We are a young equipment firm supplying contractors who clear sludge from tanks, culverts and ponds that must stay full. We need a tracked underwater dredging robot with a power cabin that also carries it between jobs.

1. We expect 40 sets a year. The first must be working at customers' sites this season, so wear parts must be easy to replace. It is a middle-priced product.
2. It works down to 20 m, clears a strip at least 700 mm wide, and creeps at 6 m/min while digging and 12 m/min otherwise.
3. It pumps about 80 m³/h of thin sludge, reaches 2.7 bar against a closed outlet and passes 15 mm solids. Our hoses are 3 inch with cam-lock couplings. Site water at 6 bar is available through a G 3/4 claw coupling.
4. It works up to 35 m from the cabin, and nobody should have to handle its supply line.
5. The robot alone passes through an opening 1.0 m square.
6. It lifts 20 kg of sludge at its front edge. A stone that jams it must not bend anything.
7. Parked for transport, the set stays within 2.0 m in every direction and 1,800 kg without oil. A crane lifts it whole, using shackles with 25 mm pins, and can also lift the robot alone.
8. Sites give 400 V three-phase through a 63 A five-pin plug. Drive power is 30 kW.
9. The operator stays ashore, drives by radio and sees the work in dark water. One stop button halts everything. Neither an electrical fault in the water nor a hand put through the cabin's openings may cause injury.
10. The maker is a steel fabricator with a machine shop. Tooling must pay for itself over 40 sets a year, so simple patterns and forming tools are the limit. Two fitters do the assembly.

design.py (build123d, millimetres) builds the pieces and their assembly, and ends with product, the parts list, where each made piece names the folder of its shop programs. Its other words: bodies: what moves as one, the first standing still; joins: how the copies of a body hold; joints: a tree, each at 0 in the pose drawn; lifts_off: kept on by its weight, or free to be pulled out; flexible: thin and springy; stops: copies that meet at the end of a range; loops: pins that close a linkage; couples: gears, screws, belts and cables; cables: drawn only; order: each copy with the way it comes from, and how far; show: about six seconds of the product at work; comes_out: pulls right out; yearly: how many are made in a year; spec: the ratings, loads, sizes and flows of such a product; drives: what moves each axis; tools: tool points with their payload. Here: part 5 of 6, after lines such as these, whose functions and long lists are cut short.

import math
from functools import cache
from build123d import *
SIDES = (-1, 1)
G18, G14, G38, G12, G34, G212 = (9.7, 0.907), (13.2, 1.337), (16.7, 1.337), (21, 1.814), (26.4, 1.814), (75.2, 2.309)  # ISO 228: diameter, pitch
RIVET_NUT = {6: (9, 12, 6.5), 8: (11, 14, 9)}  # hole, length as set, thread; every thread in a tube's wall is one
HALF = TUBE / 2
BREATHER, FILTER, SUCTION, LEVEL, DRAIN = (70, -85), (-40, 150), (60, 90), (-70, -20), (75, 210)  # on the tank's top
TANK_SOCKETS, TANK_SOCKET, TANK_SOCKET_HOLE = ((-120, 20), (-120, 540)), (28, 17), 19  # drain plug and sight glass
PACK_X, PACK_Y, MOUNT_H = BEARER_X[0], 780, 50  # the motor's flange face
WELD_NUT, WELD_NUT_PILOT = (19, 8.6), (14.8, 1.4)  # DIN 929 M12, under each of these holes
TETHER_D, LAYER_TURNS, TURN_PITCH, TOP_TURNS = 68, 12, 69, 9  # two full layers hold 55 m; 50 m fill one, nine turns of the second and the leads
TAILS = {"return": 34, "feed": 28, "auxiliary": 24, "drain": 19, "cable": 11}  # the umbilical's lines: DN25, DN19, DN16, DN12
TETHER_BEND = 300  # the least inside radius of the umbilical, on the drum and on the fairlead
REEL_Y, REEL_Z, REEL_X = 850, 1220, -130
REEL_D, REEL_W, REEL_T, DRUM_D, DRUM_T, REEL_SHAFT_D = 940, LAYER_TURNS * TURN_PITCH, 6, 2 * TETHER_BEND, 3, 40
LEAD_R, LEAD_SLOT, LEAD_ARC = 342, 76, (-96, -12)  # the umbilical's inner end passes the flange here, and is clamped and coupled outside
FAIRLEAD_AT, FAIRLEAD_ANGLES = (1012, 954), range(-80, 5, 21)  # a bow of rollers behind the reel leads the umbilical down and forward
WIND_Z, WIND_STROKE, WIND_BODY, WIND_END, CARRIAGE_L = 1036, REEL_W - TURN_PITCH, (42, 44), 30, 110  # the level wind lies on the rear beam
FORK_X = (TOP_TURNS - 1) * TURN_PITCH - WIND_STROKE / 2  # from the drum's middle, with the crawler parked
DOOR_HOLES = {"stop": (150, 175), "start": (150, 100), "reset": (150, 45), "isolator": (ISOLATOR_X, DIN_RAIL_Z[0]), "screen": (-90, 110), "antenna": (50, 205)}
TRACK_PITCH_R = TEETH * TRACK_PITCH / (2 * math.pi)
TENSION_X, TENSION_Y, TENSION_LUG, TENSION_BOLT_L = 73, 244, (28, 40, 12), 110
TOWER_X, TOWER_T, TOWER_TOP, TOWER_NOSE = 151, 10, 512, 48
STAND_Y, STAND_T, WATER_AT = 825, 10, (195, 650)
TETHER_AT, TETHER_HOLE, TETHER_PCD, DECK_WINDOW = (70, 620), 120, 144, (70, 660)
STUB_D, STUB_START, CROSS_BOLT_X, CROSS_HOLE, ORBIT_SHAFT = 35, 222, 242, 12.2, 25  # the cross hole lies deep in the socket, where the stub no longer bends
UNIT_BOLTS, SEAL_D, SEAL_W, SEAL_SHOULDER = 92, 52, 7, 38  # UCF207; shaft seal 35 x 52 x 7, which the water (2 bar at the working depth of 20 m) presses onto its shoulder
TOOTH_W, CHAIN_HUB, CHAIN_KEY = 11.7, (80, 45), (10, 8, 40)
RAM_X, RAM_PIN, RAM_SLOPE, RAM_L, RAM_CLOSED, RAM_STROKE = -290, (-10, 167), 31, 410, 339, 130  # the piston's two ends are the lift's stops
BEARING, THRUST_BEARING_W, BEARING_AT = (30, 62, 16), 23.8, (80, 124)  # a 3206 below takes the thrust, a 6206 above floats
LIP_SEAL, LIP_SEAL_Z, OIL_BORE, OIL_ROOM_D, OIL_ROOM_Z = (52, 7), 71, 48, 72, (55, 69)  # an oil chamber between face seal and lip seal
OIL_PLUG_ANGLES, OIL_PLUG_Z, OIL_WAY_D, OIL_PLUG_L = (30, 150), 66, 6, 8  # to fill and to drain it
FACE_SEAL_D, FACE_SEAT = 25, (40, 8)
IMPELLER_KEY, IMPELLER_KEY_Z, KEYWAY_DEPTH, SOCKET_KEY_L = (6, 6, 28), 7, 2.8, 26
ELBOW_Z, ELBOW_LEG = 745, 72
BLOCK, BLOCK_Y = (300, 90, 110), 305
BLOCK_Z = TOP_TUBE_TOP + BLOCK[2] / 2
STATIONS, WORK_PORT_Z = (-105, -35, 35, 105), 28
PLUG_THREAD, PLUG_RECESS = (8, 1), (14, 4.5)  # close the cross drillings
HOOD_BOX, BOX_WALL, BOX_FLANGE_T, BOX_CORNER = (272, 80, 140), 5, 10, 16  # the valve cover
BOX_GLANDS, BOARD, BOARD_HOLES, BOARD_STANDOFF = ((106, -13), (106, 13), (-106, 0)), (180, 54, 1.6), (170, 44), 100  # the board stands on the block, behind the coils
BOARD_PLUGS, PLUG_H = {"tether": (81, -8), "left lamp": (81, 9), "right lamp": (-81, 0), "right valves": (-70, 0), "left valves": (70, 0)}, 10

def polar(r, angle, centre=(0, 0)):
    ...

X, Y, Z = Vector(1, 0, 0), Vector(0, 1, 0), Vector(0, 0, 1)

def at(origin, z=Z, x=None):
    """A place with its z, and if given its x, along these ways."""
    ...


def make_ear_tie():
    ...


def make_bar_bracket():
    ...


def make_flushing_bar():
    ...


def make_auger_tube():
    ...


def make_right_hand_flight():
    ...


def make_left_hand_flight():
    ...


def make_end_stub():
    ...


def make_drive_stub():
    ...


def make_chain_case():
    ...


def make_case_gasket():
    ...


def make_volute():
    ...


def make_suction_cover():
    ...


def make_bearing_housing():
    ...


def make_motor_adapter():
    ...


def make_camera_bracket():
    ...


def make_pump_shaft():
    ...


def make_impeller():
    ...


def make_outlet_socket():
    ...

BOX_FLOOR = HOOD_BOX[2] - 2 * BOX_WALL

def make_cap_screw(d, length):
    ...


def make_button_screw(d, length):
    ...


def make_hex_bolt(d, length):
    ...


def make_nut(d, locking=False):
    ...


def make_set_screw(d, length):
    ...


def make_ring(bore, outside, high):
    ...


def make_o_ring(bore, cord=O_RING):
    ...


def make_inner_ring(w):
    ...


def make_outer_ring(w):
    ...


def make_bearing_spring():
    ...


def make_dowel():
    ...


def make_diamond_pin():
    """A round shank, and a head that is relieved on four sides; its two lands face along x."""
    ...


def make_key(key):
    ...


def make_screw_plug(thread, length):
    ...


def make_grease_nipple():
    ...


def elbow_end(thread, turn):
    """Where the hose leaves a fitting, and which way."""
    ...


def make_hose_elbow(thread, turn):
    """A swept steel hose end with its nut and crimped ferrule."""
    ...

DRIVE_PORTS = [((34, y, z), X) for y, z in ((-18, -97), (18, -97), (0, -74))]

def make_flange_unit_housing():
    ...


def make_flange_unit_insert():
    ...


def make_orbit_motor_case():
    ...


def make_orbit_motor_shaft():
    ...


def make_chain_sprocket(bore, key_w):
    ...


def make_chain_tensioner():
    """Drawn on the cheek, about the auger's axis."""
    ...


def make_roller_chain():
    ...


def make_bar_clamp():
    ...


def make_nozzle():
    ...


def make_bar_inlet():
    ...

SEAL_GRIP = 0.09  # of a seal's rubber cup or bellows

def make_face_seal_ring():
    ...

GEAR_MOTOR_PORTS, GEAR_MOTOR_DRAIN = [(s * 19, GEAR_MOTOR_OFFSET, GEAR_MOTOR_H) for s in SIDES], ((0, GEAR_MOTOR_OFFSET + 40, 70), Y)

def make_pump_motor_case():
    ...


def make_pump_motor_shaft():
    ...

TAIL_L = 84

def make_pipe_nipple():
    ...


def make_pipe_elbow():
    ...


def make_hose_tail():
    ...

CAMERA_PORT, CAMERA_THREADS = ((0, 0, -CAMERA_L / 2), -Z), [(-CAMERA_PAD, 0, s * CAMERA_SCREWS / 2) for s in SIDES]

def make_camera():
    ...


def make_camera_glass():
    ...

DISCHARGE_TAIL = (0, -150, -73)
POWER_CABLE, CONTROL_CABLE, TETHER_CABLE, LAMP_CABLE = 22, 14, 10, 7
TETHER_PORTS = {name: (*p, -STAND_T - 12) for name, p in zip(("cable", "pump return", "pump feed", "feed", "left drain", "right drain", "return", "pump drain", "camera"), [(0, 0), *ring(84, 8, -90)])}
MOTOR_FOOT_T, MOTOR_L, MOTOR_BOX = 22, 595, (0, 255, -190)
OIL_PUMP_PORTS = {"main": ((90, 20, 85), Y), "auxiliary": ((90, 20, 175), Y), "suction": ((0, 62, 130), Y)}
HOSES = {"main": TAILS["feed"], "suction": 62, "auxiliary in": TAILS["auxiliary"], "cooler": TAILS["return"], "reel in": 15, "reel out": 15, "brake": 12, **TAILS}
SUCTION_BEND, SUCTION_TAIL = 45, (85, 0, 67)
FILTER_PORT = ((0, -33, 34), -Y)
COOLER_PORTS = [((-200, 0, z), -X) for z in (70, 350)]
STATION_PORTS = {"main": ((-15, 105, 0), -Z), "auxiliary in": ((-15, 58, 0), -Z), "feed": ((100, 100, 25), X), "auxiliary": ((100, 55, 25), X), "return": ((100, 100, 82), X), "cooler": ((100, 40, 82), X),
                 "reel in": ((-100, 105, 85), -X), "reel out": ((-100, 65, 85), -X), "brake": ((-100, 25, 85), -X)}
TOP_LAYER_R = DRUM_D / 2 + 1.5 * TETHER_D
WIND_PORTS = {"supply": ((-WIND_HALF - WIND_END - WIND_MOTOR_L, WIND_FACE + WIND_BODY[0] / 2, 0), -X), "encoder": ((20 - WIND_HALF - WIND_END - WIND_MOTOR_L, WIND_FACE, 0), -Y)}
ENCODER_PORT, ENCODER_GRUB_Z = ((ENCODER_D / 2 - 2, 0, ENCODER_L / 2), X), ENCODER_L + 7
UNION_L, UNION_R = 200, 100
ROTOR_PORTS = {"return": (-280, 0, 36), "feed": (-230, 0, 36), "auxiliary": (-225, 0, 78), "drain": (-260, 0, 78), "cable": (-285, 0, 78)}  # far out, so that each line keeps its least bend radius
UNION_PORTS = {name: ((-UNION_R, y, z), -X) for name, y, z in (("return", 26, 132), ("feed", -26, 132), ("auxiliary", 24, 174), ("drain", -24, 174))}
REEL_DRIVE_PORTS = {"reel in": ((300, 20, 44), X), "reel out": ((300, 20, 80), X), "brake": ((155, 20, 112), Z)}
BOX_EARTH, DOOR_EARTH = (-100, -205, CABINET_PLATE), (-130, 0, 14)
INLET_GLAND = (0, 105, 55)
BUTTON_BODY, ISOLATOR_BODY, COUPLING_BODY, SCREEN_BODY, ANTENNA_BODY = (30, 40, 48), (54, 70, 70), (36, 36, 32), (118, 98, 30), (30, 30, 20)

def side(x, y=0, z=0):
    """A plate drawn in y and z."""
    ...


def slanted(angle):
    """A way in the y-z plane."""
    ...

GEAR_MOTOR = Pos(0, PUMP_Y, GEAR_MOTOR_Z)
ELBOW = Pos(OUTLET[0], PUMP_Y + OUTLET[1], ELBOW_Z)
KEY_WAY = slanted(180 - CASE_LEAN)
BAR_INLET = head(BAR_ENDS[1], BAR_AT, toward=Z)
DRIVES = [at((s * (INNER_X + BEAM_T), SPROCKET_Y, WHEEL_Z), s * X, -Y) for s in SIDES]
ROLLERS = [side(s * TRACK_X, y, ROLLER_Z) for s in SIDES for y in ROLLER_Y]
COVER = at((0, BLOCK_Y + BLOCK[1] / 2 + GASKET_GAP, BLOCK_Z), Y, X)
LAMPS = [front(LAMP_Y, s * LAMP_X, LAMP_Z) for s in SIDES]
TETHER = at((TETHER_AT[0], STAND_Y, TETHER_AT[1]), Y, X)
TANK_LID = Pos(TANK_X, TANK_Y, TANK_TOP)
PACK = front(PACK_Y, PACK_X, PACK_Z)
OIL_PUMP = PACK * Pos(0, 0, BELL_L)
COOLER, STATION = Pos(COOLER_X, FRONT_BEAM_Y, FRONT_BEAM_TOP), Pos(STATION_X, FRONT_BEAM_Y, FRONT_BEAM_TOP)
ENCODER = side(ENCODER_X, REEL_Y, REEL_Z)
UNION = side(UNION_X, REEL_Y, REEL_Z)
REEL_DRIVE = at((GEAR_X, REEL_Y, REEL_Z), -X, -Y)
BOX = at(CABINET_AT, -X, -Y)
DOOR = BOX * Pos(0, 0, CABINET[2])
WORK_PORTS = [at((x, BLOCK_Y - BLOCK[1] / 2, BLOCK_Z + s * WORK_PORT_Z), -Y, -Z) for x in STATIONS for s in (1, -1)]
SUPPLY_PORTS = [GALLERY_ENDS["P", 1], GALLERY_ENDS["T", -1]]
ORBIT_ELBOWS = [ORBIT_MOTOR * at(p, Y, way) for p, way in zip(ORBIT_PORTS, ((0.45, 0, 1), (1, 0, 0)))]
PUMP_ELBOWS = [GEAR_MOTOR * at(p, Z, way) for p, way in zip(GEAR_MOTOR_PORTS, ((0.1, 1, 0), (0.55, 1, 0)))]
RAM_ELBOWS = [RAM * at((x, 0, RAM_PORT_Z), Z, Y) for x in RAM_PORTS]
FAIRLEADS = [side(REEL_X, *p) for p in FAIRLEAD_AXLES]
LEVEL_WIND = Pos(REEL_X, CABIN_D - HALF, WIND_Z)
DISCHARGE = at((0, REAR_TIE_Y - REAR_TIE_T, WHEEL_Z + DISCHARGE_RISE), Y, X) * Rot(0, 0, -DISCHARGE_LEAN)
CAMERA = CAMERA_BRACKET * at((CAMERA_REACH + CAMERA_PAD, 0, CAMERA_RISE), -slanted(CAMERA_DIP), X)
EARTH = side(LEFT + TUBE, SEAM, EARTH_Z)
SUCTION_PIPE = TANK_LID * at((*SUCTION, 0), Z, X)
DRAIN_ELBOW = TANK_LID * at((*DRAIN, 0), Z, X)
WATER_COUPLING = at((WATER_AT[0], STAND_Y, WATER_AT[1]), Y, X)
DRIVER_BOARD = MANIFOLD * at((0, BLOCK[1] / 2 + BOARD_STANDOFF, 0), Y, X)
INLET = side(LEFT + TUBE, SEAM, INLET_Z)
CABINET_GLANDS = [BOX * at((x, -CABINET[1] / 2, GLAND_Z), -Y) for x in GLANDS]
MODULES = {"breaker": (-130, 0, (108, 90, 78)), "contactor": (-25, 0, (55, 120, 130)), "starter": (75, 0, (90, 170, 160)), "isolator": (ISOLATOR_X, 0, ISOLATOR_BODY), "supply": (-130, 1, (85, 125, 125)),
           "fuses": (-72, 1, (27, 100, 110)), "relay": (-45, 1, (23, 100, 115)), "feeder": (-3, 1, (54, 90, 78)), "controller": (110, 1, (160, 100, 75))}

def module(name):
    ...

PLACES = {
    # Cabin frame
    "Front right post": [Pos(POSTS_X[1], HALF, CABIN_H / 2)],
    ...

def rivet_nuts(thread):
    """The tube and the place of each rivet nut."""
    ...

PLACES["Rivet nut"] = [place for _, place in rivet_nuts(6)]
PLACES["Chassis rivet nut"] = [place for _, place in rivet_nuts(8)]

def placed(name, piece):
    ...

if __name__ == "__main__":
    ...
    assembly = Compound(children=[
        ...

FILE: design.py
        *placed("Ear tie", make_ear_tie()),  # Ear tie
        *placed("Bar bracket", make_bar_bracket()),  # Bar bracket
        *placed("Flushing bar", make_flushing_bar()),  # Flushing bar
        *placed("Bar clamp", make_bar_clamp()),  # Bar clamp
        *placed("Clamp screw", make_cap_screw(6, 30)),  # Clamp screw
        *placed("Nozzle", make_nozzle()),  # Nozzle
        *placed("Bar plug", make_screw_plug(G34, 13)),  # Bar plug
        *placed("Bar inlet", make_bar_inlet()),  # Bar inlet
        *placed("Auger tube", make_auger_tube()),  # Auger tube
        *placed("Right hand flight", make_right_hand_flight()),  # Right hand flight
        *placed("Left hand flight", make_left_hand_flight()),  # Left hand flight
        *placed("End stub", make_end_stub()),  # End stub
        *placed("Drive stub", make_drive_stub()),  # Drive stub
        *placed("Cross bolt", make_hex_bolt(12, 65)),  # Cross bolt
        *placed("Cross nut", make_nut(12, True)),  # Cross nut
        *placed("Auger bearing", make_flange_unit_housing()),  # Auger bearing
        *placed("Auger insert", make_flange_unit_insert()),  # Auger insert
        *placed("Insert set screw", make_set_screw(6, 6)),  # Insert set screw
        *placed("Bearing bolt", make_hex_bolt(12, 25)),  # Bearing bolt
        *placed("Bearing dowel", make_dowel()),  # Bearing dowel
        *placed("Diamond pin", make_diamond_pin()),  # Diamond pin
        *placed("Shaft seal", make_ring(STUB_D, SEAL_D + SEAL_GRIP, SEAL_W)),  # Shaft seal
        *placed("Auger motor", make_orbit_motor_case()),  # Auger motor
        *placed("Auger motor shaft", make_orbit_motor_shaft()),  # Auger motor shaft
        *placed("Auger motor bolt", make_hex_bolt(10, 25)),  # Auger motor bolt
        *placed("Auger motor ring", make_o_ring(82, 2)),  # Auger motor ring
        *placed("Auger fitting", make_hose_elbow(G12, 90)),  # Auger fitting
        *placed("Stub key", make_key(CHAIN_KEY)),  # Stub key
        *placed("Auger sprocket", make_chain_sprocket(STUB_D, CHAIN_KEY[0])),  # Auger sprocket
        *placed("Motor sprocket", make_chain_sprocket(ORBIT_SHAFT, 8)),  # Motor sprocket
        *placed("Sprocket set screw", make_set_screw(6, 12)),  # Sprocket set screw
        *placed("Chain", make_roller_chain()),  # Chain
        *placed("Chain tensioner", make_chain_tensioner()),  # Chain tensioner
        *placed("Tensioner screw", make_cap_screw(8, 12)),  # Tensioner screw
        *placed("Case gasket", make_case_gasket()),  # Case gasket
        *placed("Chain case", make_chain_case()),  # Chain case
        *placed("Case screw", make_cap_screw(6, 16)),  # Case screw
        *placed("Grease nipple", make_grease_nipple()),  # Grease nipple
        *placed("Volute", make_volute()),  # Volute
        *placed("Suction cover", make_suction_cover()),  # Suction cover
        *placed("Cover ring", make_o_ring(189)),  # Cover ring
        *placed("Suction cover screw", make_button_screw(8, 16)),  # Suction cover screw
        *placed("Deck bolt", make_cap_screw(8, 30)),  # Deck bolt
        *placed("Bearing housing", make_bearing_housing()),  # Bearing housing
        *placed("Housing ring", make_o_ring(85)),  # Housing ring
        *placed("Housing screw", make_cap_screw(8, 20)),  # Housing screw
        *placed("Pump shaft", make_pump_shaft()),  # Pump shaft
        *placed("Bearing outer ring", make_outer_ring(THRUST_BEARING_W)),  # Bearing outer ring
        *placed("Bearing inner ring", make_inner_ring(THRUST_BEARING_W)),  # Bearing inner ring
        *placed("Upper outer ring", make_outer_ring(BEARING[2])),  # Upper outer ring
        *placed("Upper inner ring", make_inner_ring(BEARING[2])),  # Upper inner ring
        *placed("Bearing spring", make_bearing_spring()),  # Bearing spring
        *placed("Lip seal", make_ring(FACE_SEAL_D, LIP_SEAL[0] + SEAL_GRIP, LIP_SEAL[1])),  # Lip seal
        *placed("Oil plug", make_set_screw(PLUG_THREAD[0], OIL_PLUG_L)),  # Oil plug
        *placed("Seal seat", make_ring(FACE_SEAL_D + 2, FACE_SEAT[0] + SEAL_GRIP, FACE_SEAT[1])),  # Seal seat
        *placed("Seal ring", make_face_seal_ring()),  # Seal ring
        *placed("Impeller", make_impeller()),  # Impeller
        *placed("Impeller key", make_key(IMPELLER_KEY)),  # Impeller key
        *placed("Impeller washer", make_ring(8.4, 32, 5)),  # Impeller washer
        *placed("Impeller bolt", make_hex_bolt(8, 20)),  # Impeller bolt
        *placed("Motor adapter", make_motor_adapter()),  # Motor adapter
        *placed("Adapter ring", make_o_ring(61.5, 2)),  # Adapter ring
        *placed("Pilot ring", make_o_ring(36, 1.5)),  # Pilot ring
        *placed("Adapter screw", make_cap_screw(6, 20)),  # Adapter screw
        *placed("Pump motor", make_pump_motor_case()),  # Pump motor
        *placed("Pump motor shaft", make_pump_motor_shaft()),  # Pump motor shaft
        *placed("Pump motor screw", make_cap_screw(8, 25)),  # Pump motor screw
        *placed("Pump fitting", make_hose_elbow(G12, 90)),  # Pump fitting
        *placed("Outlet socket", make_outlet_socket()),  # Outlet socket
        *placed("Socket lock screw", make_set_screw(8, 10)),  # Socket lock screw
        *placed("Pipe nipple", make_pipe_nipple()),  # Pipe nipple
        *placed("Pipe elbow", make_pipe_elbow()),  # Pipe elbow
        *placed("Hose tail", make_hose_tail()),  # Hose tail
        *placed("Camera bracket", make_camera_bracket()),  # Camera bracket
        *placed("Bracket screw", make_cap_screw(8, 20)),  # Bracket screw
        *placed("Camera", make_camera()),  # Camera
        *placed("Camera glass", make_camera_glass()),  # Camera glass
        *placed("Camera screw", make_cap_screw(6, 16)),  # Camera screw
    ])


# The product

S235, S355, DC01, WEAR = "mild steel S235", "structural steel S355", "steel DC01", "wear steel 450 HB"
SS304, IRON, NBR, FR4 = "stainless steel 304", "cast iron", "rubber NBR", "FR4"
SS420 = "stainless steel 420"
AL5052, AL6061, A356 = "aluminium 5052-H32", "aluminium 6061-T6", "aluminium A356"
BLACK, RED, GREY, SILVER, WHITE, STAINLESS = "black paint", "#d0201c paint", "#9a9c9c paint", "#c4c7c9 paint", "white paint", "stainless steel"


def male(thread, length, top=0):
    return [{"male": True, "d": thread[0], "pitch": thread[1], "from": [0, 0, top], "to": [0, 0, top - length]}]


def female(thread, mouths, way, depth):
    return [{"male": False, "d": thread[0], "pitch": thread[1], "from": list(p), "to": list(Vector(p) + way * depth)} for p in mouths]


def every(*names):
    return [f"{name}-{k + 1}" for name in names for k in range(len(PLACES[name]))]


def share(k, count, *names):
    """The copies that belong to the k-th of count like units."""
    return [copy for name in names for copy in every(name)[k * len(PLACES[name]) // count:(k + 1) * len(PLACES[name]) // count]]


def joined(kind, *pairs):
    """Joins, each given as "copy: copy, copy"; a name without a number stands for all its copies."""
    listed = lambda text: [copy for name in text.split(", ") for copy in (every(name) if name in PLACES else [name])]
    return [[a, b, kind] for pair in pairs for a in listed(pair.split(": ")[0]) for b in listed(pair.split(": ")[1])]


def pairwise(kind, outer, inner):
    count = len(PLACES[outer])
    return [[a, b, kind] for k, a in enumerate(every(outer)) for b in share(k, count, inner)]


def place_of(copy):
    name, _, k = copy.rpartition("-")
    return PLACES[name][int(k) - 1]


def put(copies, way=Z, travel=100, **more):
    return {"put": every(copies) if copies in list(PLACES) else [copies] if isinstance(copies, str) else copies, "from": list(way), "travel": travel, **more}


def each(name, way, travel=100):
    return [put(copy, way, travel) for copy in every(name)]


def axially(*names, travel=60, sense=1, only=None, but=()):
    """Steps that bring copies in along their own z, one step for each way."""
    steps = []
    for name in names:
        ways = {}
        for copy in share(*only, name) if only else every(name):
            if copy not in but:
                ways.setdefault(tuple(round(v, 4) for v in Plane(place_of(copy)).z_dir * sense), []).append(copy)
        steps += [put(copies, way, travel) for way, copies in ways.items()]
    return steps


def singly(*names, travel=60):
    return [put(copy, [round(v, 4) for v in Plane(place_of(copy)).z_dir], travel) for copy in every(*names)]


def group(name, steps, way=Z, travel=300, **more):
    return [{"group": name, "steps": steps}, put(["@" + name], way, travel, **more)]


def hinge(name, on, moves, place, **more):
    return {"name": name, "type": "hinge", "on": on, "moves": moves, "at": list(place.position), "axis": list(Plane(place).z_dir), **more}


SIDE_NAMES = ("right", "left")  # as the crawler faces forward
LIFT_RANGE = [-20, 15]  # positive lowers the head; it meets the ground at 5
WIND_RANGE = [s * WIND_STROKE / 2 - FORK_X for s in SIDES]

FRAME_WELDS = joined(  # MIG
    "weld", "Front sill-1, Header-1: Front right post, Front left post", "Rear sill-1, Header-2, Rear beam: Rear right post, Rear left post",
    "Left foot rail, Top rail-1: Front left post, Rear left post, Left mid post", "Right foot rail, Top rail-2: Front right post, Rear right post, Seam post",
    "Half rail-1: Front left post, Left mid post", "Half rail-2: Rear left post, Left mid post", "Half rail-3, Side rail: Front right post, Seam post", "Half rail-4: Rear right post, Seam post",
    "Front beam, Mid beam: Half rail-1, Half rail-3", "Cabinet bearer, Pedestal: Mid beam, Rear beam", "Gear plate: Pedestal", "Bearing bracket: Seam post, Half rail-4", "Bay post: Front sill, Stub rail", "Stub rail: Front left post",
    "Floor bearer, Floor plate: Front sill, Rear sill", "Floor plate: Left foot rail, Right foot rail, Track guide, Buffer, Lashing eye, Fender, Floor nut", "Buffer: Rear sill", "Left mid post: Earth stud",
    "Slot guard: Half rail-3, Side rail", "Fairlead bracket: Rear beam", "Header-1: Eye pad-1, Eye pad-3", "Header-2: Eye pad-2, Eye pad-4") + pairwise("weld", "Eye pad", "Lifting eye")
OTHER_WELDS = joined(  # MIG on steel, TIG on stainless
    "weld", "Slot trim: Slotted side panel", "Tank wall, Suction wall: Tank floor, Tank top", "Tank wall: Suction wall, Cleaning flange, Tank socket", "Tank baffle: Tank floor, Suction wall", "Reel flange, Union flange: Reel shaft, Reel drum",
    "Beam roof-1: Inner beam plate-1, Outer beam plate-1", "Beam roof-2: Inner beam plate-2, Outer beam plate-2", "Cross tube: Inner beam plate, Tower", "Rear tie: Inner beam plate", "Tower: Top tube, Chassis deck, Hose stand", "Tower-1: Hose rest",
    "Tension lug-1: Outer beam plate-1", "Tension lug-2: Inner beam plate-1", "Tension lug-3: Inner beam plate-2", "Tension lug-4: Outer beam plate-2", "Hose stand: Chassis deck", "Chassis ear, Hoist lug: Top tube",
    "Hood: Idle cheek, Drive cheek, Duct side, Duct back, Head rib, Pump deck, Head ear, Bar bracket", "Duct side: Duct back, Pump deck", "Pump deck: Head rib, Duct back",
    "Hood stiffener: Hood, Head rib-1, Head ear-2", "Ear tie: Hood, Head ear",
    "Auger tube: Right hand flight, Left hand flight")  # the flights are also welded end to end across their root gaps
ON_RAILS = {"DIN rail-1": every("Breaker", "Contactor", "Soft starter", "Isolator body") + every("Rail stop")[:-2],
            "DIN rail-2": every("Power supply", "Fuse module", "Safety relay", "Supply breaker", "Controller") + every("Rail stop")[-2:]}
RIVET_NUTS = [[tube, nut, "crimp"] for thread, name in ((6, "Rivet nut"), (8, "Chassis rivet nut")) for (tube, _), nut in zip(rivet_nuts(thread), every(name))]
WIND_NUTS = [nut for tube, nut, _ in RIVET_NUTS if tube == "Rear beam-1" and Plane(place_of(nut)).z_dir == Z]

FRAME_STEPS = [
    put("Front sill"), *each("Floor bearer", Y), put("Rear sill", Y), put("Front right post", X), put("Front left post", -X), put("Rear right post", X), put("Rear left post", -X),
    put("Left foot rail", -X), put("Right foot rail", X), *group("floor", [put("Floor plate"), *axially("Floor nut")], Z, 100), put("Track guide"), put("Buffer"), put("Lashing eye"), put("Fender"),
    put("Bay post", -Y), put("Stub rail", -Y), put("Left mid post", -X), put("Seam post", X), put("Half rail"), put("Side rail", X), put("Slot guard", -X),
    put("Rear beam"), put("Mid beam"), put("Fairlead bracket", -Z), put("Front beam"), put("Cabinet bearer"), put("Pedestal"), put("Bearing bracket"), put("Gear plate", -X), put("Top rail"), put("Header"), put("Eye pad"), put("Lifting eye"),
    *axially("Earth stud", "Rivet nut", travel=20, but=WIND_NUTS), put(WIND_NUTS, travel=20)]

POWER_STEPS = [
    *axially("Rubber mount"),
    *group("power pack", [put(every("Main motor", "Main motor shaft")), put("Coupling", -Y), *axially("Coupling set screw"), put("Bell housing", -Y, 200), *axially("Bell bolt"), *singly("Bell nut", travel=23),
                          put(every("Oil pump", "Oil pump shaft"), -Y), *singly("Oil pump bolt", travel=36)], Y, 1300),
    *singly("Motor foot bolt", travel=38),
    *group("tank", [put("Tank floor"), put("Suction wall"), put("Tank baffle"), put("Tank wall"), *axially("Cleaning flange", "Tank socket"), put("Tank top"), *axially("Cleaning gasket", "Cleaning cover", "Cleaning screw", "Drain plug", "Sight glass"),
                    *axially("Breather", "Level switch", "Suction pipe", "Suction screw", "Drain fitting", "Return filter", "Filter screw", travel=600)], -X, 450),
    *singly("Tank bolt")]
REEL_STEPS = [
    *group("reel", [put("Reel shaft"), put("Reel flange", -X, 300), put("Reel drum", X, 1000), put("Union flange", X, 320), {"put": every("Tether coil"), "in_place": "wound"},
                    put(every("Union rotor", "Union stator"), X, 310), *axially("Union screw", travel=20), *axially("Tether clamp", "Anchor screw"),
                    put(every("Reel encoder", "Encoder sleeve"), -X, 300), put(share(0, 2, "Pillow block", "Pillow insert"), -X, 260), put(share(1, 2, "Pillow block", "Pillow insert"), X),
                    *axially("Pillow set screw", "Sleeve set screw"), put("Reel key", Y)], path=[[0, 0, 160], [-63, 0, 0], [0, 0, 900]]),
    *singly("Pillow bolt", "Stay bolt"), *singly("Pillow nut", "Stay nut", travel=25), put(every("Reel drive", "Reel drive output"), -X, 140), *singly("Reel drive bolt", travel=140),
    *[step for k in reversed(range(len(FAIRLEADS)))
      for step in (put(share(k, len(FAIRLEADS), "Fairlead roller", "Fairlead axle"), path=[[0, 0, -70], [0, 450, 0]]), *axially("Fairlead bolt", travel=32, only=(k, len(FAIRLEADS))))],
    *group("level wind", [put(every("Level wind", "Level wind carriage")), *axially("Fork plate", "Fork screw"), *[put(share(k, 2, "Fork roller", "Fork stud"), -Y) for k in range(2)]], Y, 200), *axially("Level wind screw", travel=80)]
CABINET_STEPS = [
    *group("cabinet", [put("Cabinet"), *axially("Power gland", "Control gland")], path=[[0, 0, 30], [-400, 0, 0]]), *axially("Cabinet screw"),
    *[step for rail, copies in ON_RAILS.items() for step in group(f"{rail} fitted", [put(rail), *[put(copy, -Y, 450) for copy in sorted(copies, key=lambda c: -place_of(c).position.Y)]], -X, 260)],
    *axially("Rail screw", travel=220),  # the modules clip on from the front
    *group("door", [put("Cabinet door"), *axially("Stop button", "Start button", "Reset button", "Isolator", "Screen", "Antenna", "Stop contacts", "Start contacts", "Reset contacts", "Handle coupling", "Screen body", "Antenna base"),
                    put("Lock insert", -X), put("Lock cam", X), *axially("Cam screw")], -X),  # it is hung with its lock turned open
    *axially("Hinge pin", travel=65), *group("remote", [put("Remote"), put("Remote magnet", X)], -X), *axially("Mains inlet"), *axially("Inlet screw", travel=120)]
CHASSIS_STEPS = [
    put("Cross tube-1"), put("Inner beam plate-1", -X), put("Inner beam plate-2", X), put("Cross tube-2"), put("Rear tie", Y), put("Beam roof"), put("Outer beam plate-1", -X), put("Outer beam plate-2", X), put("Tension lug"),
    put("Tower"), put("Top tube"), put("Hoist lug"), put("Chassis deck"), put("Hose stand"), put("Hose rest", -X), put("Chassis ear", -Y), *axially("Chassis rivet nut"),
    *[put(share(k, 2, "Travel drive", "Travel hub"), s * X, 150) for k, s in enumerate(SIDES)], *axially("Drive screw", travel=130), *axially("Track sprocket", "Sprocket screw"),
    put("Discharge bend", path=[[0, -115, 0], [0, 0, 700]]), *axially("Discharge screw", travel=110),
    *[step for k in range(len(ROLLERS)) for step in (put(share(k, len(ROLLERS), "Roller", "Roller axle"), -Z, 120), *axially("Axle bolt", only=(k, len(ROLLERS))))],
    *[put(share(k, 2, "Idler", "Idler axle"), -Y, 200) for k in range(2)], put("Tension nut"), *axially("Tension bolt", travel=TENSION_BOLT_L + 2),
    {"put": every("Rubber track"), "in_place": "wound"}]  # an endless belt, levered on with the idler run back
PUMP_STEPS = [
    put("Bearing housing"), put("Housing ring", -Z), put("Lip seal"),
    *group("spindle", [put("Pump shaft"), put(every("Bearing outer ring", "Bearing inner ring"), -Z, 120), put(every("Upper outer ring", "Upper inner ring"))], Z, 170),
    put(every("Seal seat", "Seal ring"), -Z), put("Impeller key", X), *axially("Oil plug"), put("Volute", -Z, 150),
    *axially("Housing screw", "Bearing spring", "Adapter ring", "Motor adapter", "Adapter screw", "Pilot ring"), put("Impeller", -Z, 120), *axially("Impeller washer", "Impeller bolt"),
    *group("suction cover", [put("Suction cover"), put("Cover ring")], -Z, 60), *axially("Suction cover screw"),
    put(every("Pump motor", "Pump motor shaft")), *axially("Pump motor screw", "Pump fitting", "Outlet socket", "Socket lock screw", "Pipe nipple", "Pipe elbow", "Hose tail")]
HEAD_STEPS = [
    put("Hood"), put("Duct back", Y), put("Duct side", Y), put("Head rib", Y), put("Pump deck"), put("Head ear", Y), put("Hood stiffener", Y), put("Ear tie", Y), put("Bar bracket"), put("Idle cheek", -X), put("Drive cheek", X),
    put("Shaft seal", -X), *axially("Bearing dowel", "Diamond pin"), *[put(share(k, 2, "Auger bearing", "Auger insert"), -s * X) for k, s in enumerate(SIDES)], *axially("Bearing bolt"),
    *group("auger", [put("Auger tube"), *each("Right hand flight", -X, 300), *each("Left hand flight", X, 300)], -Y, 220),
    *axially("End stub", "Drive stub", travel=200), *axially("Cross bolt", travel=70), *[put(nut, path=[list(-KEY_WAY * 20), [0, 0, 45], [0, -250, 0]]) for nut in every("Cross nut")],
    *singly("Insert set screw", travel=18), put("Stub key", KEY_WAY, 20),
    put("Auger motor ring", -X), put(every("Auger motor", "Auger motor shaft"), -X), *axially("Auger motor bolt", "Auger fitting", "Auger sprocket", "Motor sprocket", "Sprocket set screw"),
    {"put": every("Chain"), "in_place": "wound"},  # laid round the sprockets and closed with its connecting link
    put("Chain tensioner", -KEY_WAY), *axially("Tensioner screw", "Case gasket", "Chain case", "Case screw", "Grease nipple"), *group("pump", PUMP_STEPS), *axially("Deck bolt"),
    *group("flushing bar", [put("Flushing bar"), *axially("Nozzle", "Bar plug", "Bar inlet")], Z, 80), *axially("Bar clamp", "Clamp screw"),
    put("Lift arm-1", Y), put("Lift arm-2", Y), *axially("Arm bush", "Arm bolt"), *axially("Arm nut", travel=20)]
VALVE_STEPS = [
    put("Manifold"), *axially("Passage plug", "Gallery plug", "Cartridge valve", "Flow regulator", "Work fitting", "Supply fitting", travel=70), *axially("Board spacer", "Driver board", "Board screw"), put("Cover gasket", Y, 120),
    *group("valve cover", [put("Valve cover"), *axially("Cover gland", "Lamp gland")], Y, 120), *axially("Cover screw", "Block guard", "Guard screw")]
CRAWLER_STEPS = [
    *CHASSIS_STEPS, *group("head", HEAD_STEPS, -Y, 400), *axially("Trunnion", "Trunnion screw"),
    *group("cylinder", [put(every("Lift cylinder", "Lift rod")), *axially("Cylinder fitting")], slanted(RAM_SLOPE + 90), 200), put("Ram pin", -X, 55), *axially("Circlip", travel=8),
    *group("valve block", VALVE_STEPS), *axially("Block bolt", travel=135), *[put(share(k, 2, "Lamp", "Lamp glass")) for k in range(2)],
    *axially("Lamp screw", "Tether head", "Tether screw", "Water coupling"),
    *axially("Camera bracket", "Bracket screw"), put(every("Camera", "Camera glass"), Plane(CAMERA).x_dir), *axially("Camera screw")]
PANEL_STEPS = [
    *group("slotted panel", [put("Slotted side panel"), put("Slot trim", X)], X), put("Plain side panel", X), put("Left panel", -X), put("Lower rear panel", Y), put("Upper rear panel", Y), put("Roof tube"), put("Roof"), put("Vent panel", -Y),
    *axially("Side screw", "Left screw", "Rear screw", "Vent screw", "Placard"), *axially("Roof screw", travel=80)]


def port(body, place, point=(0, 0, 0), way=Z, aside=(0, 0, 0)):
    """Where a hose or cable leaves a unit, and which way."""
    mouth = Plane(place * at(point, way))
    return body, mouth.origin + aside, mouth.z_dir


def nipples(body, place, ports, length=28):
    return [port(body, place, Vector(p) + way * length, way) for p, way in ports]


def named(body, place, ports):
    return dict(zip(ports, nipples(body, place, ports.values())))


def elbows(body, places, thread, turn=90):
    return [port(body, place, *elbow_end(thread, turn)) for place in places]


def line(d, start, end, *via, finish="black rubber"):
    """A hose or cable from one port to another; a stop on its way lies on the start's body unless it names another."""
    stops = [start, *[stop if len(stop) == 3 else (start[0], *stop) for stop in via], (end[0], end[1], -Vector(end[2]))]
    return {"d": d, "finish": finish, "through": [[body, list(Vector(p)), list(Vector(way).normalized())] for body, p, way in stops]}


def sheathed(d, gland, end, *via):
    """A cable that leaves through a gland; behind it the cores go on without the sheath."""
    body, inside, way = gland
    return line(d, (body, inside, -way), end, (inside - way * 30, -way), *via)


def terminal(name, end, across=0, high=55):
    """The upper (1) or lower (-1) terminals of a module in the cabinet."""
    return port("cabin", module(name), (across, end * MODULES[name][2][1] / 2, min(high, 0.5 * MODULES[name][2][2])), end * Y)


def lug(body, place, stud, way, high=7):
    """A cable lug on an earth stud."""
    return port(body, place, Vector(stud) + Z * high + way * 6, way)


def in_box(x, y, z, way, body="cabin"):
    return port(body, BOX, (x, y, z), way)


def door_loop(k):
    """The k-th lead's way from the door into the cabinet: a loop that hangs beside the hinges and twists as the door opens."""
    x = -190 - 6 * k
    return in_box(x, -20, 212, -Y, "door"), in_box(x, -90, 205, (0, -1, -0.3), "door"), in_box(x - 5, -130, 158, -Z), in_box(x - 10, -80, 106, Y), in_box(x - 10, -20, 105, Y)


def on_fairlead(angle, x):
    return port("cabin", side(x), (*polar(TETHER_BEND + TETHER_D / 2, angle, FAIRLEAD_AT), 0), polar(1, angle + 90))


def on_reel(angle, z, rise=0):
    """A stop on the circle of the umbilical's lead, going round it."""
    return port("reel", UNION, (*polar(LEAD_R, angle), z), Vector(*polar(1, angle + 90), rise))


def in_cover(x, y, z, way):
    return port("chassis", COVER, (x, y, z), way)


WORK, SUPPLY = elbows("chassis", WORK_PORTS, G38, 45), elbows("chassis", SUPPLY_PORTS, G38)
AUGER_LINES, PUMP_LINES, RAM_LINES = elbows("head", ORBIT_ELBOWS, G12), elbows("head", PUMP_ELBOWS, G12), elbows("barrel", RAM_ELBOWS, G14)
OUTLETS, STATION_LINES = named("chassis", TETHER, {name: (p, -Z) for name, p in TETHER_PORTS.items()}), named("cabin", STATION, STATION_PORTS)
UNION_LINES, OIL_PUMP_LINES = named("cabin", UNION, UNION_PORTS), named("cabin", OIL_PUMP, OIL_PUMP_PORTS)
COOLER_LINES, REEL_LINES, WIND_LINES = nipples("cabin", COOLER, COOLER_PORTS, 36), named("cabin", REEL_DRIVE, REEL_DRIVE_PORTS), named("cabin", LEVEL_WIND, WIND_PORTS)
BOX_IN = [port("cabin", place, (0, 0, -8), -Z) for place in CABINET_GLANDS]
COVER_IN = [in_cover(*p, HOOD_BOX[2] - 8, -Z) for p in BOX_GLANDS]
BOARD_LINES = {name: port("chassis", DRIVER_BOARD, (*p, BOARD[2] + PLUG_H)) for name, p in BOARD_PLUGS.items()}
DEVICES = {name: port("door", DOOR * Pos(*DOOR_HOLES[name]), (-body[0] / 2, 0, 2), -X) for name, body in (("stop", BUTTON_BODY), ("start", BUTTON_BODY), ("reset", BUTTON_BODY), ("screen", SCREEN_BODY), ("antenna", ANTENNA_BODY))}
EARTH_CORE, MAINS_CORE, CONTROL_CORE = "green rubber", "grey rubber", "blue rubber"

# Oil at 46 cSt. The 43 mL/r section gives 60 L/min to the slurry pump; the 27 mL/r section gives 37 L/min to all else:
#   auger 22, tracks 9.4 (held to 8 m/min while it cuts) and reel 2; or, with the auger at rest, tracks 17.6, lift 2.5 and reel 5.
# The umbilical's 50 m take 6 bar in the feed, 8 in the auxiliary line, 3 in the return and 1 in the drain. With both relief valves open the motor gives 194 N m.
# Each line to the head is cut for the lift's lower end, and its slack lies in a bow.
CRAWLER_HOSES = [
    line(88, port("head", ELBOW, (0, ELBOW_LEG + TAIL_L, 0), Y), port("chassis", DISCHARGE, DISCHARGE_TAIL, -Y),  # the slurry hose, free between elbow and rear tie
         ((-175, 247, 765), (-0.22, 1, 0.08)), ("chassis", (-358, 840, 705), (0.07, 0.93, -0.36)), ("chassis", (-236, 1067, 537), (0.62, 0.4, -0.68))),
    line(22, port("head", BAR_INLET, (57, 0, 17), X), port("chassis", WATER_COUPLING, (0, 0, -STAND_T - 40), -Z),  # flushing water
         ((402, -185, 680), (0, 0.7, 0.7)), ((400, -45, 745), Y), ("chassis", (315, 300, 650), (-0.1, 1, 0)), ("chassis", (275, 570, 685), (-0.5, 1, 0))),
    line(24, PUMP_LINES[1], OUTLETS["pump feed"], ("chassis", (296, 300, 602), Y), ("chassis", (275, 520, 590), (-0.5, 1, 0)), ("chassis", (150, 630, 625), (-1, 1, 0.45))),
    line(24, PUMP_LINES[0], OUTLETS["pump return"], ("chassis", (262, 300, 602), Y), ("chassis", (250, 530, 630), (-0.5, 1, 0.3)), ("chassis", (130, 620, 680), (-1, 0.65, 0))),
    line(12, *nipples("head", GEAR_MOTOR, [GEAR_MOTOR_DRAIN]), OUTLETS["pump drain"], ((-25, 80, 740), (-0.3, 0.3, 1)), ("chassis", (-60, 300, 790), (0, 1, -0.5)), ("chassis", (-40, 600, 650), (0.3, 1, -0.2))),
    line(18, SUPPLY[0], OUTLETS["feed"], ((175, 560, 570), (-0.3, 1, 0.1))),
    line(18, SUPPLY[1], OUTLETS["return"], ((-120, 610, 570), (0.9, 1, 0.1))),
    line(18, AUGER_LINES[0], WORK[6], ((348, 5, 540), (-0.15, 1, 0)), ("chassis", (150, 125, 575), (-0.8, 0.5, 0.15))),
    line(18, AUGER_LINES[1], WORK[7], ((245, 20, 490), (0, 1, -0.9)), ("chassis", (125, 135, 485), (-0.6, 0.5, 0.8))),
    line(13, RAM_LINES[0], WORK[0], ("chassis", (-135, 140, 605), (0.7, 0.6, 0))),
    line(13, RAM_LINES[1], WORK[1], ((-190, 35, 600), (0.5, 0.4, -0.7)), ("chassis", (-130, 140, 530), (0.4, 0.9, 0.1))),
]
for k, s in enumerate(SIDES):  # each track's two work lines pass under the top tube; its drain rises through the deck
    low, high, drain = nipples("chassis", DRIVES[k], DRIVE_PORTS)[:2][::-s] + nipples("chassis", DRIVES[k], DRIVE_PORTS)[2:]
    CRAWLER_HOSES += [
        line(15, WORK[2 + 2 * k], low, ((s * 35, 178, 550), -Z), ((s * 35, 295, 435), Y), ((s * 75, 830, 315), (0, 1, -0.35))),
        line(15, WORK[3 + 2 * k], high, ((s * 35, 197, 536), -Z), ((s * 35, 255, 480), Y), ((s * 95, 830, 345), (0, 1, -0.35))),
        line(12, drain, OUTLETS[f"{SIDE_NAMES[k]} drain"], ((s * 122, 840, 375), (0, -1, 0.5)), ((DECK_WINDOW[0] + s * 18, DECK_WINDOW[1], TOWER_TOP), Z))]

# The reel is a constant-tension winch. While a track runs, its brake is lifted and the reducing and relieving valve holds 15 bar on its motor, in the winding sense:
#   it takes in slack with 300 N, and the crawler draws the umbilical off against 500 to 570 N, at any speed and on either layer.
#   Only to haul in a stranded crawler is the valve turned up: 450 N m at 70 bar, 600 N m at the relief's 90. Without pressure the brake holds.
CABIN_HOSES = [
    line(TETHER_D, port("chassis", TETHER, (0, 0, 110)), port("cabin", side(REEL_X, REEL_Y, REEL_Z), (*polar(TOP_LAYER_R, 19), FORK_X), polar(1, -71)),  # the umbilical: round the fairlead, through the fork and onto the reel's rear
         on_fairlead(-90, TETHER_AT[0]), on_fairlead(-45, (TETHER_AT[0] + REEL_X + FORK_X) / 2), on_fairlead(10, REEL_X + FORK_X)),
    line(TETHER_D, on_reel(-108, -REEL_T - TETHER_D / 2), port("reel", UNION, (LEAD_R, 40, TETHER_D / 2), -Y),  # its inner end
         on_reel(-81, -30, 0.13), on_reel(-54, -REEL_T / 2, 0.19), on_reel(-27, 24, 0.13), on_reel(0, TETHER_D / 2)),
    line(HOSES["suction"], port("cabin", SUCTION_PIPE, SUCTION_TAIL, X), OIL_PUMP_LINES["suction"], ((-598, 425, 588), (0, 0.2, -1))),
    line(HOSES["main"], OIL_PUMP_LINES["main"], STATION_LINES["main"], ((-535, 405, 690), (0, -0.45, 1))),
    line(HOSES["auxiliary in"], OIL_PUMP_LINES["auxiliary"], STATION_LINES["auxiliary in"], ((-535, 335, 690), (0, -0.35, 1))),
    line(HOSES["feed"], STATION_LINES["feed"], UNION_LINES["feed"], ((-100, 345, 1075), X), ((210, 345, 1075), X), ((422, 555, 1150), (0, 1, 0.4))),
    line(HOSES["auxiliary"], STATION_LINES["auxiliary"], UNION_LINES["auxiliary"], ((-100, 310, 1075), X), ((250, 310, 1080), (1, 0, 0.1)), ((464, 530, 1190), (0, 1, 0.45))),
    line(HOSES["return"], STATION_LINES["return"], UNION_LINES["return"], ((-100, 330, 1130), X), ((215, 325, 1125), X), ((422, 535, 1205), (0, 1, 0.45))),
    line(HOSES["cooler"], STATION_LINES["cooler"], COOLER_LINES[0]),
    line(HOSES["cooler"], COOLER_LINES[1], *nipples("cabin", TANK_LID * Pos(*FILTER), [FILTER_PORT], 36), ((-640, 150, 1310), (-1, -0.15, -0.45)), ((-950, 120, 930), (-0.3, 0, -1))),
    line(HOSES["drain"], UNION_LINES["drain"], *elbows("cabin", [DRAIN_ELBOW], G12), ((464, 540, 1105), (0, -1, -0.7)), ((280, 380, 1012), -X),  # clipped along the mid beam
         ((-440, 380, 1012), -X), ((-630, 320, 975), (-1, -0.2, -0.8)), ((-690, 450, 790), (-0.3, 1, -0.7))),
    line(HOSES["reel in"], STATION_LINES["reel in"], REEL_LINES["reel in"], ((-750, 410, 1200), (-0.2, 1, 0.6))),
    line(HOSES["reel out"], STATION_LINES["reel out"], REEL_LINES["reel out"], ((-785, 395, 1200), (-0.2, 1, 0.55))),
    line(HOSES["brake"], STATION_LINES["brake"], REEL_LINES["brake"], ((-860, 420, 1200), (-0.4, 1, 0.3)), ((-910, 635, 1240), Y)),
]
for name, (x, _, z) in ROTOR_PORTS.items():  # past the clamp the umbilical's lines arch over the rotary union to its ports
    start = LEAD_R - 0.65 * (x + 255)
    arch = [port("reel", UNION, (*polar((start - x) / 2, a, ((start + x) / 2, 40)), z), polar(1, a + 90)) for a in (45, 90, 135)]
    CABIN_HOSES.append(line(TAILS[name], port("reel", UNION, (start, 40, TETHER_D / 2 + 0.65 * (z - 53)), Y), port("reel", UNION, (x, 28, z), Y), *arch))

# 400 V 63 A, three phases and earth: mains inlet, isolator, breaker, contactor, soft starter, main motor (55 A); 4 x 16 mm2.
# Earth: from the inlet to a stud on the frame, and to the cabinet's stud; from there to the door and the motor. The crawler carries 24 V only.
# 24 V 20 A, from the power supply behind the breaker and a 6 A breaker of its own, through four fuses: controller, screen and soft starter (4 A); safety relay and contactor coil (4 A);
#   and, through the safety relay's contacts, cooler fan and station valves by the station cable (10 A) and the level wind and, by slip ring and umbilical, the crawler (8 A).
# The controller reads the start button, the remote, the soft starter's overload trip and, by the station cable, oil level, temperature and pressure;
#   it runs the soft starter only while these are in order, and switches the station valves. The camera's video comes by the umbilical to controller and screen.
# The reel's encoder feeds the level wind's servo, which moves the fork 69 mm a turn, reverses at each flange and tells the controller the length paid out;
#   if it falls behind, the controller stops tracks and reel.
# In the crawler the driver board takes 24 V and RS-485, and switches eight valve coils (0.8 A each, four at a time) and two lamps.
# The stop button, or the controller when the remote stops or loses its link, opens the safety relay: the contactor drops, every valve loses its supply and centres.
#   The reset button arms the relay again if the contactor's mirror contact is shut; the motor then waits for the start button.
# Cores that run side by side are drawn as one cable
WIRING = [
    sheathed(POWER_CABLE, BOX_IN[0], port("cabin", INLET, INLET_GLAND, Y), ((-985, 1080, 835), (-0.25, -1, -0.15)), ((-1000, 850, 825), -Y)),
    sheathed(POWER_CABLE, BOX_IN[2], port("cabin", PACK, MOTOR_BOX, Y), ((-785, 995, 770), (1, -0.15, -0.3))),
    sheathed(CONTROL_CABLE, BOX_IN[3], port("cabin", STATION, (-100, -5, 60), -X), ((-930, 830, 895), (0.3, -1, 0)), ((-800, 370, 915), (0.2, -1, 0.1)), ((-750, 270, 1060), (0.3, -0.4, 1))),
    sheathed(CONTROL_CABLE, BOX_IN[1], port("cabin", UNION, (0, -UNION_R, 150), -Y), ((-905, 1060, 915), (0.3, -1, 0)), ((-760, 560, 925), (0.4, -1, 0.1)), ((-600, 418, 960), X),  # clipped along the mid beam
             ((330, 418, 960), X), ((440, 530, 960), Y), ((440, 730, 975), (0, 1, 0.2))),
    sheathed(CONTROL_CABLE, BOX_IN[4], WIND_LINES["supply"], ((-945, 1293, 942), (0, 1, -1)), ((-945, 1329, 927), Y), ((-945, 1365, 942), (0, 1, 1)), ((-945, 1380, 978), Z), ((-880, 1410, 1043), (1, 0.45, 0))),
    line(7, *nipples("cabin", ENCODER, [ENCODER_PORT]), WIND_LINES["encoder"], ((-640, 1080, 1145), (-0.3, 1, -0.5)), ((-690, 1250, 1065), (-0.4, 1, -0.42))),
    line(7, port("cabin", STATION, (100, -15, 100), X), port("cabin", COOLER, (-55, HALF + 75, 205), -X), ((-250, 270, 1235), (1, 0.4, 0.3))),
    line(6, port("cabin", STATION, (-100, -15, 30), -X), port("cabin", TANK_LID, (*LEVEL, 22)), ((-900, 285, 1030), (-1, 0.25, -0.7))),
    line(10, BOX_IN[0], terminal("isolator", -1), in_box(-105, -192, 125, (1, 0, 0.4)), in_box(90, -205, 140, X), in_box(158, -180, 70, (0, 1, -0.8)), finish=MAINS_CORE),
    line(10, terminal("isolator", 1), terminal("breaker", 1), in_box(158, 25, 100, (0, 0.3, 1)), in_box(105, 32, 150, -X), in_box(-75, 32, 150, -X), in_box(-130, 28, 100, (0, -0.2, -1)), finish=MAINS_CORE),
    line(10, terminal("breaker", -1), terminal("contactor", -1, -12), ((-900, 1155, 1078), -Y), finish=MAINS_CORE),
    line(10, terminal("contactor", 1), terminal("starter", 1), ((-909, 1047, 1308), -Y), finish=MAINS_CORE),
    line(10, terminal("starter", -1, 0, 80), BOX_IN[2], finish=MAINS_CORE),
    line(6, port("cabin", INLET, (0, 80, 12), Y), port("cabin", EARTH, (0, -6, 7), -Y), finish=EARTH_CORE),
    line(5, port("cabin", CABINET_GLANDS[0], (0, 0, -8), -Z, X * 7.5), lug("cabin", BOX, BOX_EARTH, -X), ((-900, 1225, 1048), X), finish=EARTH_CORE),
    line(5, port("cabin", CABINET_GLANDS[2], (0, 0, -8), -Z, X * 7.5), lug("cabin", BOX, BOX_EARTH, X), ((-900, 1030, 1045), (1, 0.4, 0)), ((-864, 1090, 1045), Y), finish=EARTH_CORE),
    line(4, lug("door", DOOR, DOOR_EARTH, -X, -7), lug("cabin", BOX, BOX_EARTH, Y), *door_loop(-1), in_box(-174, 0, 105, X), in_box(-154, -20, 105, -Y), in_box(-145, -140, 95, (0.2, -1, -0.5)),
         in_box(-125, -168, 40, (0.6, 0, -1)), finish=EARTH_CORE),
    line(5, terminal("breaker", -1, -35), terminal("feeder", -1), ((-880, 1265, 1107), Y), ((-868, 1293, 1190), Z), ((-868, 1230, 1280), -Y), ((-872, 1115, 1290), -Y), finish=MAINS_CORE),
    line(5, terminal("feeder", 1), terminal("supply", 1, 0, 20), ((-872, 1135, 1484), Y), finish=MAINS_CORE),
    line(5, terminal("supply", -1), terminal("fuses", -1), ((-909, 1174, 1294), -Y), finish=CONTROL_CORE),
    line(4, terminal("fuses", 1, -6), terminal("controller", 1), ((-915, 1070, 1482), -Y), finish=CONTROL_CORE),
    line(4, terminal("fuses", 1, 0, 42), terminal("relay", 1, 0, 42), ((-896, 1131, 1444), -Y), finish=CONTROL_CORE),
    line(4, terminal("relay", -1), terminal("contactor", 1, -18), finish=CONTROL_CORE),  # coil and mirror contact
    line(4, terminal("relay", 1, 0, 28), terminal("controller", 1, -50, 28), ((-882, 1065, 1460), -Y), finish=CONTROL_CORE),  # the remote's stop, and the relay's state
    line(4, terminal("controller", -1, 10, 25), terminal("starter", 1, 30, 25), finish=CONTROL_CORE),  # control supply, run and overload
    line(4, DEVICES["reset"], terminal("relay", -1, 5, 75), in_box(-160, 20, 212, -X, "door"), *door_loop(0), in_box(-170, 45, 112, X), in_box(-75, 45, 100, (1, 0, -0.4)), finish=CONTROL_CORE),
    line(4, DEVICES["start"], terminal("controller", -1, 40), in_box(0, 40, 212, (-1, -0.1, 0), "door"), in_box(-160, 28, 212, -X, "door"), *door_loop(1), in_box(-170, 52, 118, X), in_box(110, 50, 95, (1, 0, -0.5)), finish=CONTROL_CORE),
    line(5, DEVICES["screen"], port("cabin", module("controller"), (-50, 0, 75)), in_box(-202, 65, 212, -Y, "door"), *door_loop(2), in_box(-180, 75, 155, (1, 0.6, 0.1)), in_box(20, 130, 140, (1, 0, -0.3)), finish=CONTROL_CORE),
    line(4, DEVICES["stop"], terminal("relay", 1, 5), in_box(-170, 175, 212, -X, "door"), in_box(-208, 135, 212, -Y, "door"), *door_loop(3), in_box(-218, 170, 105, Y), in_box(-175, 212, 105, X), in_box(-75, 212, 95, (1, 0, -0.3)), finish=CONTROL_CORE),
    line(3, DEVICES["antenna"], terminal("controller", 1, 40), in_box(-170, 205, 212, -X, "door"), in_box(-214, 160, 212, -Y, "door"), *door_loop(4), in_box(-224, 180, 105, Y), in_box(-180, 224, 105, X), in_box(100, 224, 90, (1, 0, -0.3)), finish="black rubber"),
    line(7, terminal("controller", -1, 65), BOX_IN[3], in_box(203, -20, 58, -Y), in_box(190, -170, 90, (-0.4, -1, 0.3)), finish=CONTROL_CORE),
    line(5, terminal("controller", -1, -77, 20), BOX_IN[4], in_box(9, 0, 42, (0, -1, 0.3)), in_box(9, -130, 56, -Y), in_box(-40, -190, 56, -X), in_box(-165, -195, 75, (-1, 0, 0.4)), finish=CONTROL_CORE),  # the level wind's bus
    line(4, terminal("relay", -1, -8, 20), BOX_IN[4], in_box(-90, 20, 45, (-1, 0, 0.1)), in_box(-190, 10, 60, (-1, -0.3, 0)), in_box(-222, -60, 65, -Y), finish=CONTROL_CORE),  # and its supply
    line(7, terminal("controller", -1, -70, 34), BOX_IN[1], in_box(20, 10, 56, -Y), in_box(22, -150, 64, (-0.2, -1, 0.4)), finish=CONTROL_CORE),
    line(4, terminal("relay", -1, 0, 36), BOX_IN[1], ((-892, 1137, 1230), -Z), ((-915, 1137, 1110), (-0.4, 0, -1)), finish=CONTROL_CORE),  # the crawler's supply
    line(4, terminal("relay", -1, 6, 26), BOX_IN[3], in_box(-14, 54, 54, (1, -0.8, 0.8)), in_box(15, 20, 75, (0, -1, 0.5)), in_box(20, -150, 82, -Y), in_box(80, -182, 70, X), finish=CONTROL_CORE),  # the station valves' supply
    line(8, *nipples("head", CAMERA, [CAMERA_PORT]), OUTLETS["camera"], ((280, -70, 800), (0.1, 1, -0.4)), ("chassis", (284, 260, 628), Y), ("chassis", (265, 500, 660), (-0.4, 1, 0.4)),
         ("chassis", (120, 590, 715), (-1, 0.4, 0)), ("chassis", (42, 670, 690), (-0.2, 1, -0.5))),
    sheathed(TETHER_CABLE, COVER_IN[0], OUTLETS["cable"]),
    sheathed(LAMP_CABLE, COVER_IN[1], port("chassis", LAMPS[1], (0, 14, -96), -Z), ((148, 555, 640), X), ((190, 500, 650), (0.1, -1, 0.3))),
    sheathed(LAMP_CABLE, COVER_IN[2], port("chassis", LAMPS[0], (0, 14, -96), -Z), ((-148, 555, 630), -X), ((-190, 500, 650), (-0.1, -1, 0.3))),
]
for (x, _), gland, name, lane in zip(BOX_GLANDS, COVER_IN, ("tether", "left lamp", "right lamp"), (-26.5, 27, -20)):  # a loop in each lead lets the cover come off before it is unplugged
    s, y, z = math.copysign(1, x), BOARD_PLUGS[name][1], BOX_FLOOR - 9
    WIRING.append(line(3, gland, BOARD_LINES[name], in_cover(x - s * 35, lane, z, -s * X), in_cover(s * 15, lane, z, -s * X), in_cover(s * 5, (lane + y) / 2, z, Y * (y - lane)),
                       in_cover(s * 15, y, z, s * X), in_cover(s * 70, y, z, s * X), finish=MAINS_CORE))
for k, x in enumerate(STATIONS):  # two coils on each valve, two cores to each coil; they pass round the board's edge
    s, plug = (1, -1)[k % 2], BOARD_LINES[f"{SIDE_NAMES[k // 2]} valves"]
    for depth, aside, z in ((29, -4.5, 8.75), (29, 4.5, 6.25), (67, -1.5, 3.75), (67, 1.5, 1.25)):
        start, edge = Vector(x + aside, BLOCK_Y + BLOCK[1] / 2 + depth, BLOCK_Z + s * 17.5), Vector(x + aside, BLOCK_Y + BLOCK[1] / 2 + BOARD_STANDOFF, BLOCK_Z + s * 29)
        WIRING.append(line(1.6, ("chassis", start, s * Z), ("chassis", plug[1] + Z * s * z, Y), (start + Vector(0, 12, s * 11.5), Y), (edge, Y), finish=MAINS_CORE))

TRAVEL = 350
TRACK_TURN = math.degrees(TRAVEL / TRACK_PITCH_R)
REEL_TURN = math.degrees(TRAVEL / TOP_LAYER_R)

product = {
    "name": "Tracked underwater dredging robot with power cabin",
    "yearly": 40,
    "pieces": {
        # Cabin frame
        "Front right post": {"folder": "front_right_post", "material": S235, "finish": BLACK},
        "Front left post": {"folder": "front_left_post", "material": S235, "finish": BLACK},
        "Rear right post": {"folder": "rear_right_post", "material": S235, "finish": BLACK},
        "Rear left post": {"folder": "rear_left_post", "material": S235, "finish": BLACK},
        "Header": {"folder": "header", "material": S235, "finish": BLACK},
        "Front sill": {"folder": "front_sill", "material": S235, "finish": BLACK},
        "Rear sill": {"folder": "rear_sill", "material": S235, "finish": BLACK},
        "Top rail": {"folder": "top_rail", "material": S235, "finish": BLACK},
        "Right foot rail": {"folder": "right_foot_rail", "material": S235, "finish": BLACK},
        "Left foot rail": {"folder": "left_foot_rail", "material": S235, "finish": BLACK},
        "Seam post": {"folder": "seam_post", "material": S235, "finish": BLACK},
        "Left mid post": {"folder": "left_mid_post", "material": S235, "finish": BLACK},
        "Half rail": {"folder": "half_rail", "material": S235, "finish": BLACK},
        "Side rail": {"folder": "side_rail", "material": S235, "finish": BLACK},
        "Slot guard": {"folder": "slot_guard", "material": DC01, "finish": BLACK},
        "Cabinet bearer": {"folder": "cabinet_bearer", "material": S235, "finish": BLACK},
        "Front beam": {"folder": "front_beam", "material": S235, "finish": BLACK},
        "Mid beam": {"folder": "mid_beam", "material": S235, "finish": BLACK},
        "Rear beam": {"folder": "rear_beam", "material": S235, "finish": BLACK},
        "Bay post": {"folder": "bay_post", "material": S235, "finish": BLACK},
        "Stub rail": {"folder": "stub_rail", "material": S235, "finish": BLACK},
        "Floor bearer": {"folder": "floor_bearer", "material": S235, "finish": BLACK},
        "Floor plate": {"folder": "floor_plate", "material": S235, "finish": BLACK},
        "Track guide": {"folder": "track_guide", "material": S235, "finish": BLACK},
        "Buffer": {"folder": "buffer", "material": S235, "finish": BLACK},
        "Lashing eye": {"folder": "lifting_eye", "material": S235, "finish": BLACK},
        "Fender": {"folder": "fender", "material": S235, "finish": BLACK},
        "Fairlead bracket": {"folder": "fairlead_bracket", "material": S235, "finish": BLACK},
        "Eye pad": {"folder": "eye_pad", "material": S235, "finish": BLACK},
        "Lifting eye": {"folder": "lifting_eye", "material": S235, "finish": BLACK},
        "Pedestal": {"folder": "pedestal", "material": S235, "finish": BLACK},
        "Bearing bracket": {"folder": "bearing_bracket", "material": S235, "finish": BLACK},
        "Gear plate": {"folder": "gear_plate", "material": S235, "finish": BLACK},
        "Rivet nut": {"bought": "blind rivet nut M6, countersunk head, sheet 1.5-3.5, steel", "material": "steel", "finish": "zinc steel", "grams": 3, "threads": female((6, 1), [(0, 0, -RIVET_NUT[6][1])], Z, RIVET_NUT[6][2])},
        "Floor nut": {"bought": "hexagon weld nut DIN 929 M12", "material": "steel", "finish": BLACK, "grams": 14, "threads": female((12, 1.75), [(0, 0, -WELD_NUT_PILOT[1])], Z, WELD_NUT[1] + WELD_NUT_PILOT[1])},
        "Earth stud": {"bought": "weld-on earth stud M6 x 20 with two nuts and cable lug", "material": "steel", "finish": "zinc steel", "grams": 14},
        # Panels
        "Slotted side panel": {"folder": "slotted_side_panel", "material": DC01, "finish": BLACK},
        "Slot trim": {"folder": "slot_trim", "material": DC01, "finish": BLACK},
        "Plain side panel": {"folder": "plain_side_panel", "material": DC01, "finish": BLACK},
        "Left panel": {"folder": "left_panel", "material": DC01, "finish": BLACK},
        "Lower rear panel": {"folder": "lower_rear_panel", "material": DC01, "finish": BLACK},
        "Upper rear panel": {"folder": "upper_rear_panel", "material": DC01, "finish": BLACK},
        "Roof tube": {"folder": "roof_tube", "material": S235, "finish": BLACK},
        "Roof": {"folder": "roof", "material": DC01, "finish": BLACK},
        "Vent panel": {"folder": "vent_panel", "material": DC01, "finish": BLACK},
        "Placard": {"folder": "placard", "material": AL5052, "finish": WHITE},
        "Side screw": {"bought": "ISO7380 M6x16", "finish": "blackened steel"},
        "Left screw": {"bought": "ISO7380 M6x16", "finish": "blackened steel"},

        "Rear screw": {"bought": "ISO7380 M6x16", "finish": "blackened steel"},
        "Roof screw": {"bought": "ISO4762 M6x70"},
        "Vent screw": {"bought": "ISO7380 M6x16", "finish": "blackened steel"},
        # Oil tank and power pack
        "Tank floor": {"folder": "tank_floor", "material": S235, "finish": GREY},
        "Tank wall": {"folder": "tank_wall", "material": S235, "finish": GREY},
        "Suction wall": {"folder": "suction_wall", "material": S235, "finish": GREY},
        "Tank baffle": {"folder": "tank_baffle", "material": S235, "finish": "steel"},
        "Cleaning flange": {"folder": "cleaning_flange", "material": S235, "finish": GREY},
        "Cleaning gasket": {"folder": "cleaning_gasket", "material": NBR, "finish": "black rubber"},
        "Cleaning cover": {"folder": "cleaning_cover", "material": S235, "finish": GREY},
        "Cleaning screw": {"bought": "ISO4762 M8x16"},
        "Tank socket": {"bought": "weld-on half socket G 1/2, EN 10241", "material": "steel", "finish": GREY, "grams": 40, "threads": female(G12, [(0, 0, 0)], Z, TANK_SOCKET[1])},
        "Drain plug": {"bought": "magnetic drain plug G 1/2 with seal and hexagon socket", "material": "steel", "finish": "zinc steel", "grams": 45, "threads": male(G12, 12)},
        "Sight glass": {"bought": "oil sight glass G 1/2 with seal", "material": "brass", "finish": "brass", "grams": 45, "threads": male(G12, 10)},
        "Tank top": {"folder": "tank_top", "material": S235, "finish": GREY},
        "Tank bolt": {"bought": "ISO4017 M12x25"},
        "Breather": {"bought": "filler breather G 3/4, 10 micron", "material": "steel", "finish": "zinc steel", "grams": 250, "threads": male(G34, 12)},
        "Level switch": {"bought": "oil level and temperature switch G 3/4, 24 V", "material": "brass", "finish": "black plastic", "grams": 200, "threads": male(G34, 12)},
        "Suction pipe": {"bought": "flanged tank-top suction bend DN50 with dip tube and strainer", "material": "steel", "finish": "blackened steel", "grams": 3000},
        "Suction screw": {"bought": "ISO4762 M8x20"},
        "Drain fitting": {"bought": "hose fitting G 1/2, 90 degrees, DN12", "material": "steel", "finish": "zinc steel", "grams": 160, "threads": male(G12, 11)},
        "Return filter": {"bought": "tank-top return filter 150 L/min, 25 micron, with bypass", "material": "aluminium", "finish": BLACK, "grams": 1100},
        "Filter screw": {"bought": "ISO4762 M8x20"},
        "Rubber mount": {"bought": "rubber buffer mount 75 x 50 M12, stud 37 mm and tapped hole", "material": "steel and rubber NR", "finish": "black rubber", "grams": 450, "threads": male((12, 1.75), 37) + female((12, 1.75), [(0, 0, MOUNT_H)], -Z, 16)},
        "Main motor": {"bought": "IEC induction motor 180L B35, increased output 30 kW, 1470 rpm, 400 V 55 A", "material": "cast iron", "finish": "dark grey paint", "grams": 195000},
        "Main motor shaft": {"bought": "IEC induction motor 180L B35, increased output 30 kW, 1470 rpm, 400 V 55 A", "material": "steel", "finish": "steel", "grams": 2250},
        "Motor foot bolt": {"bought": "ISO4017 M12x35"},
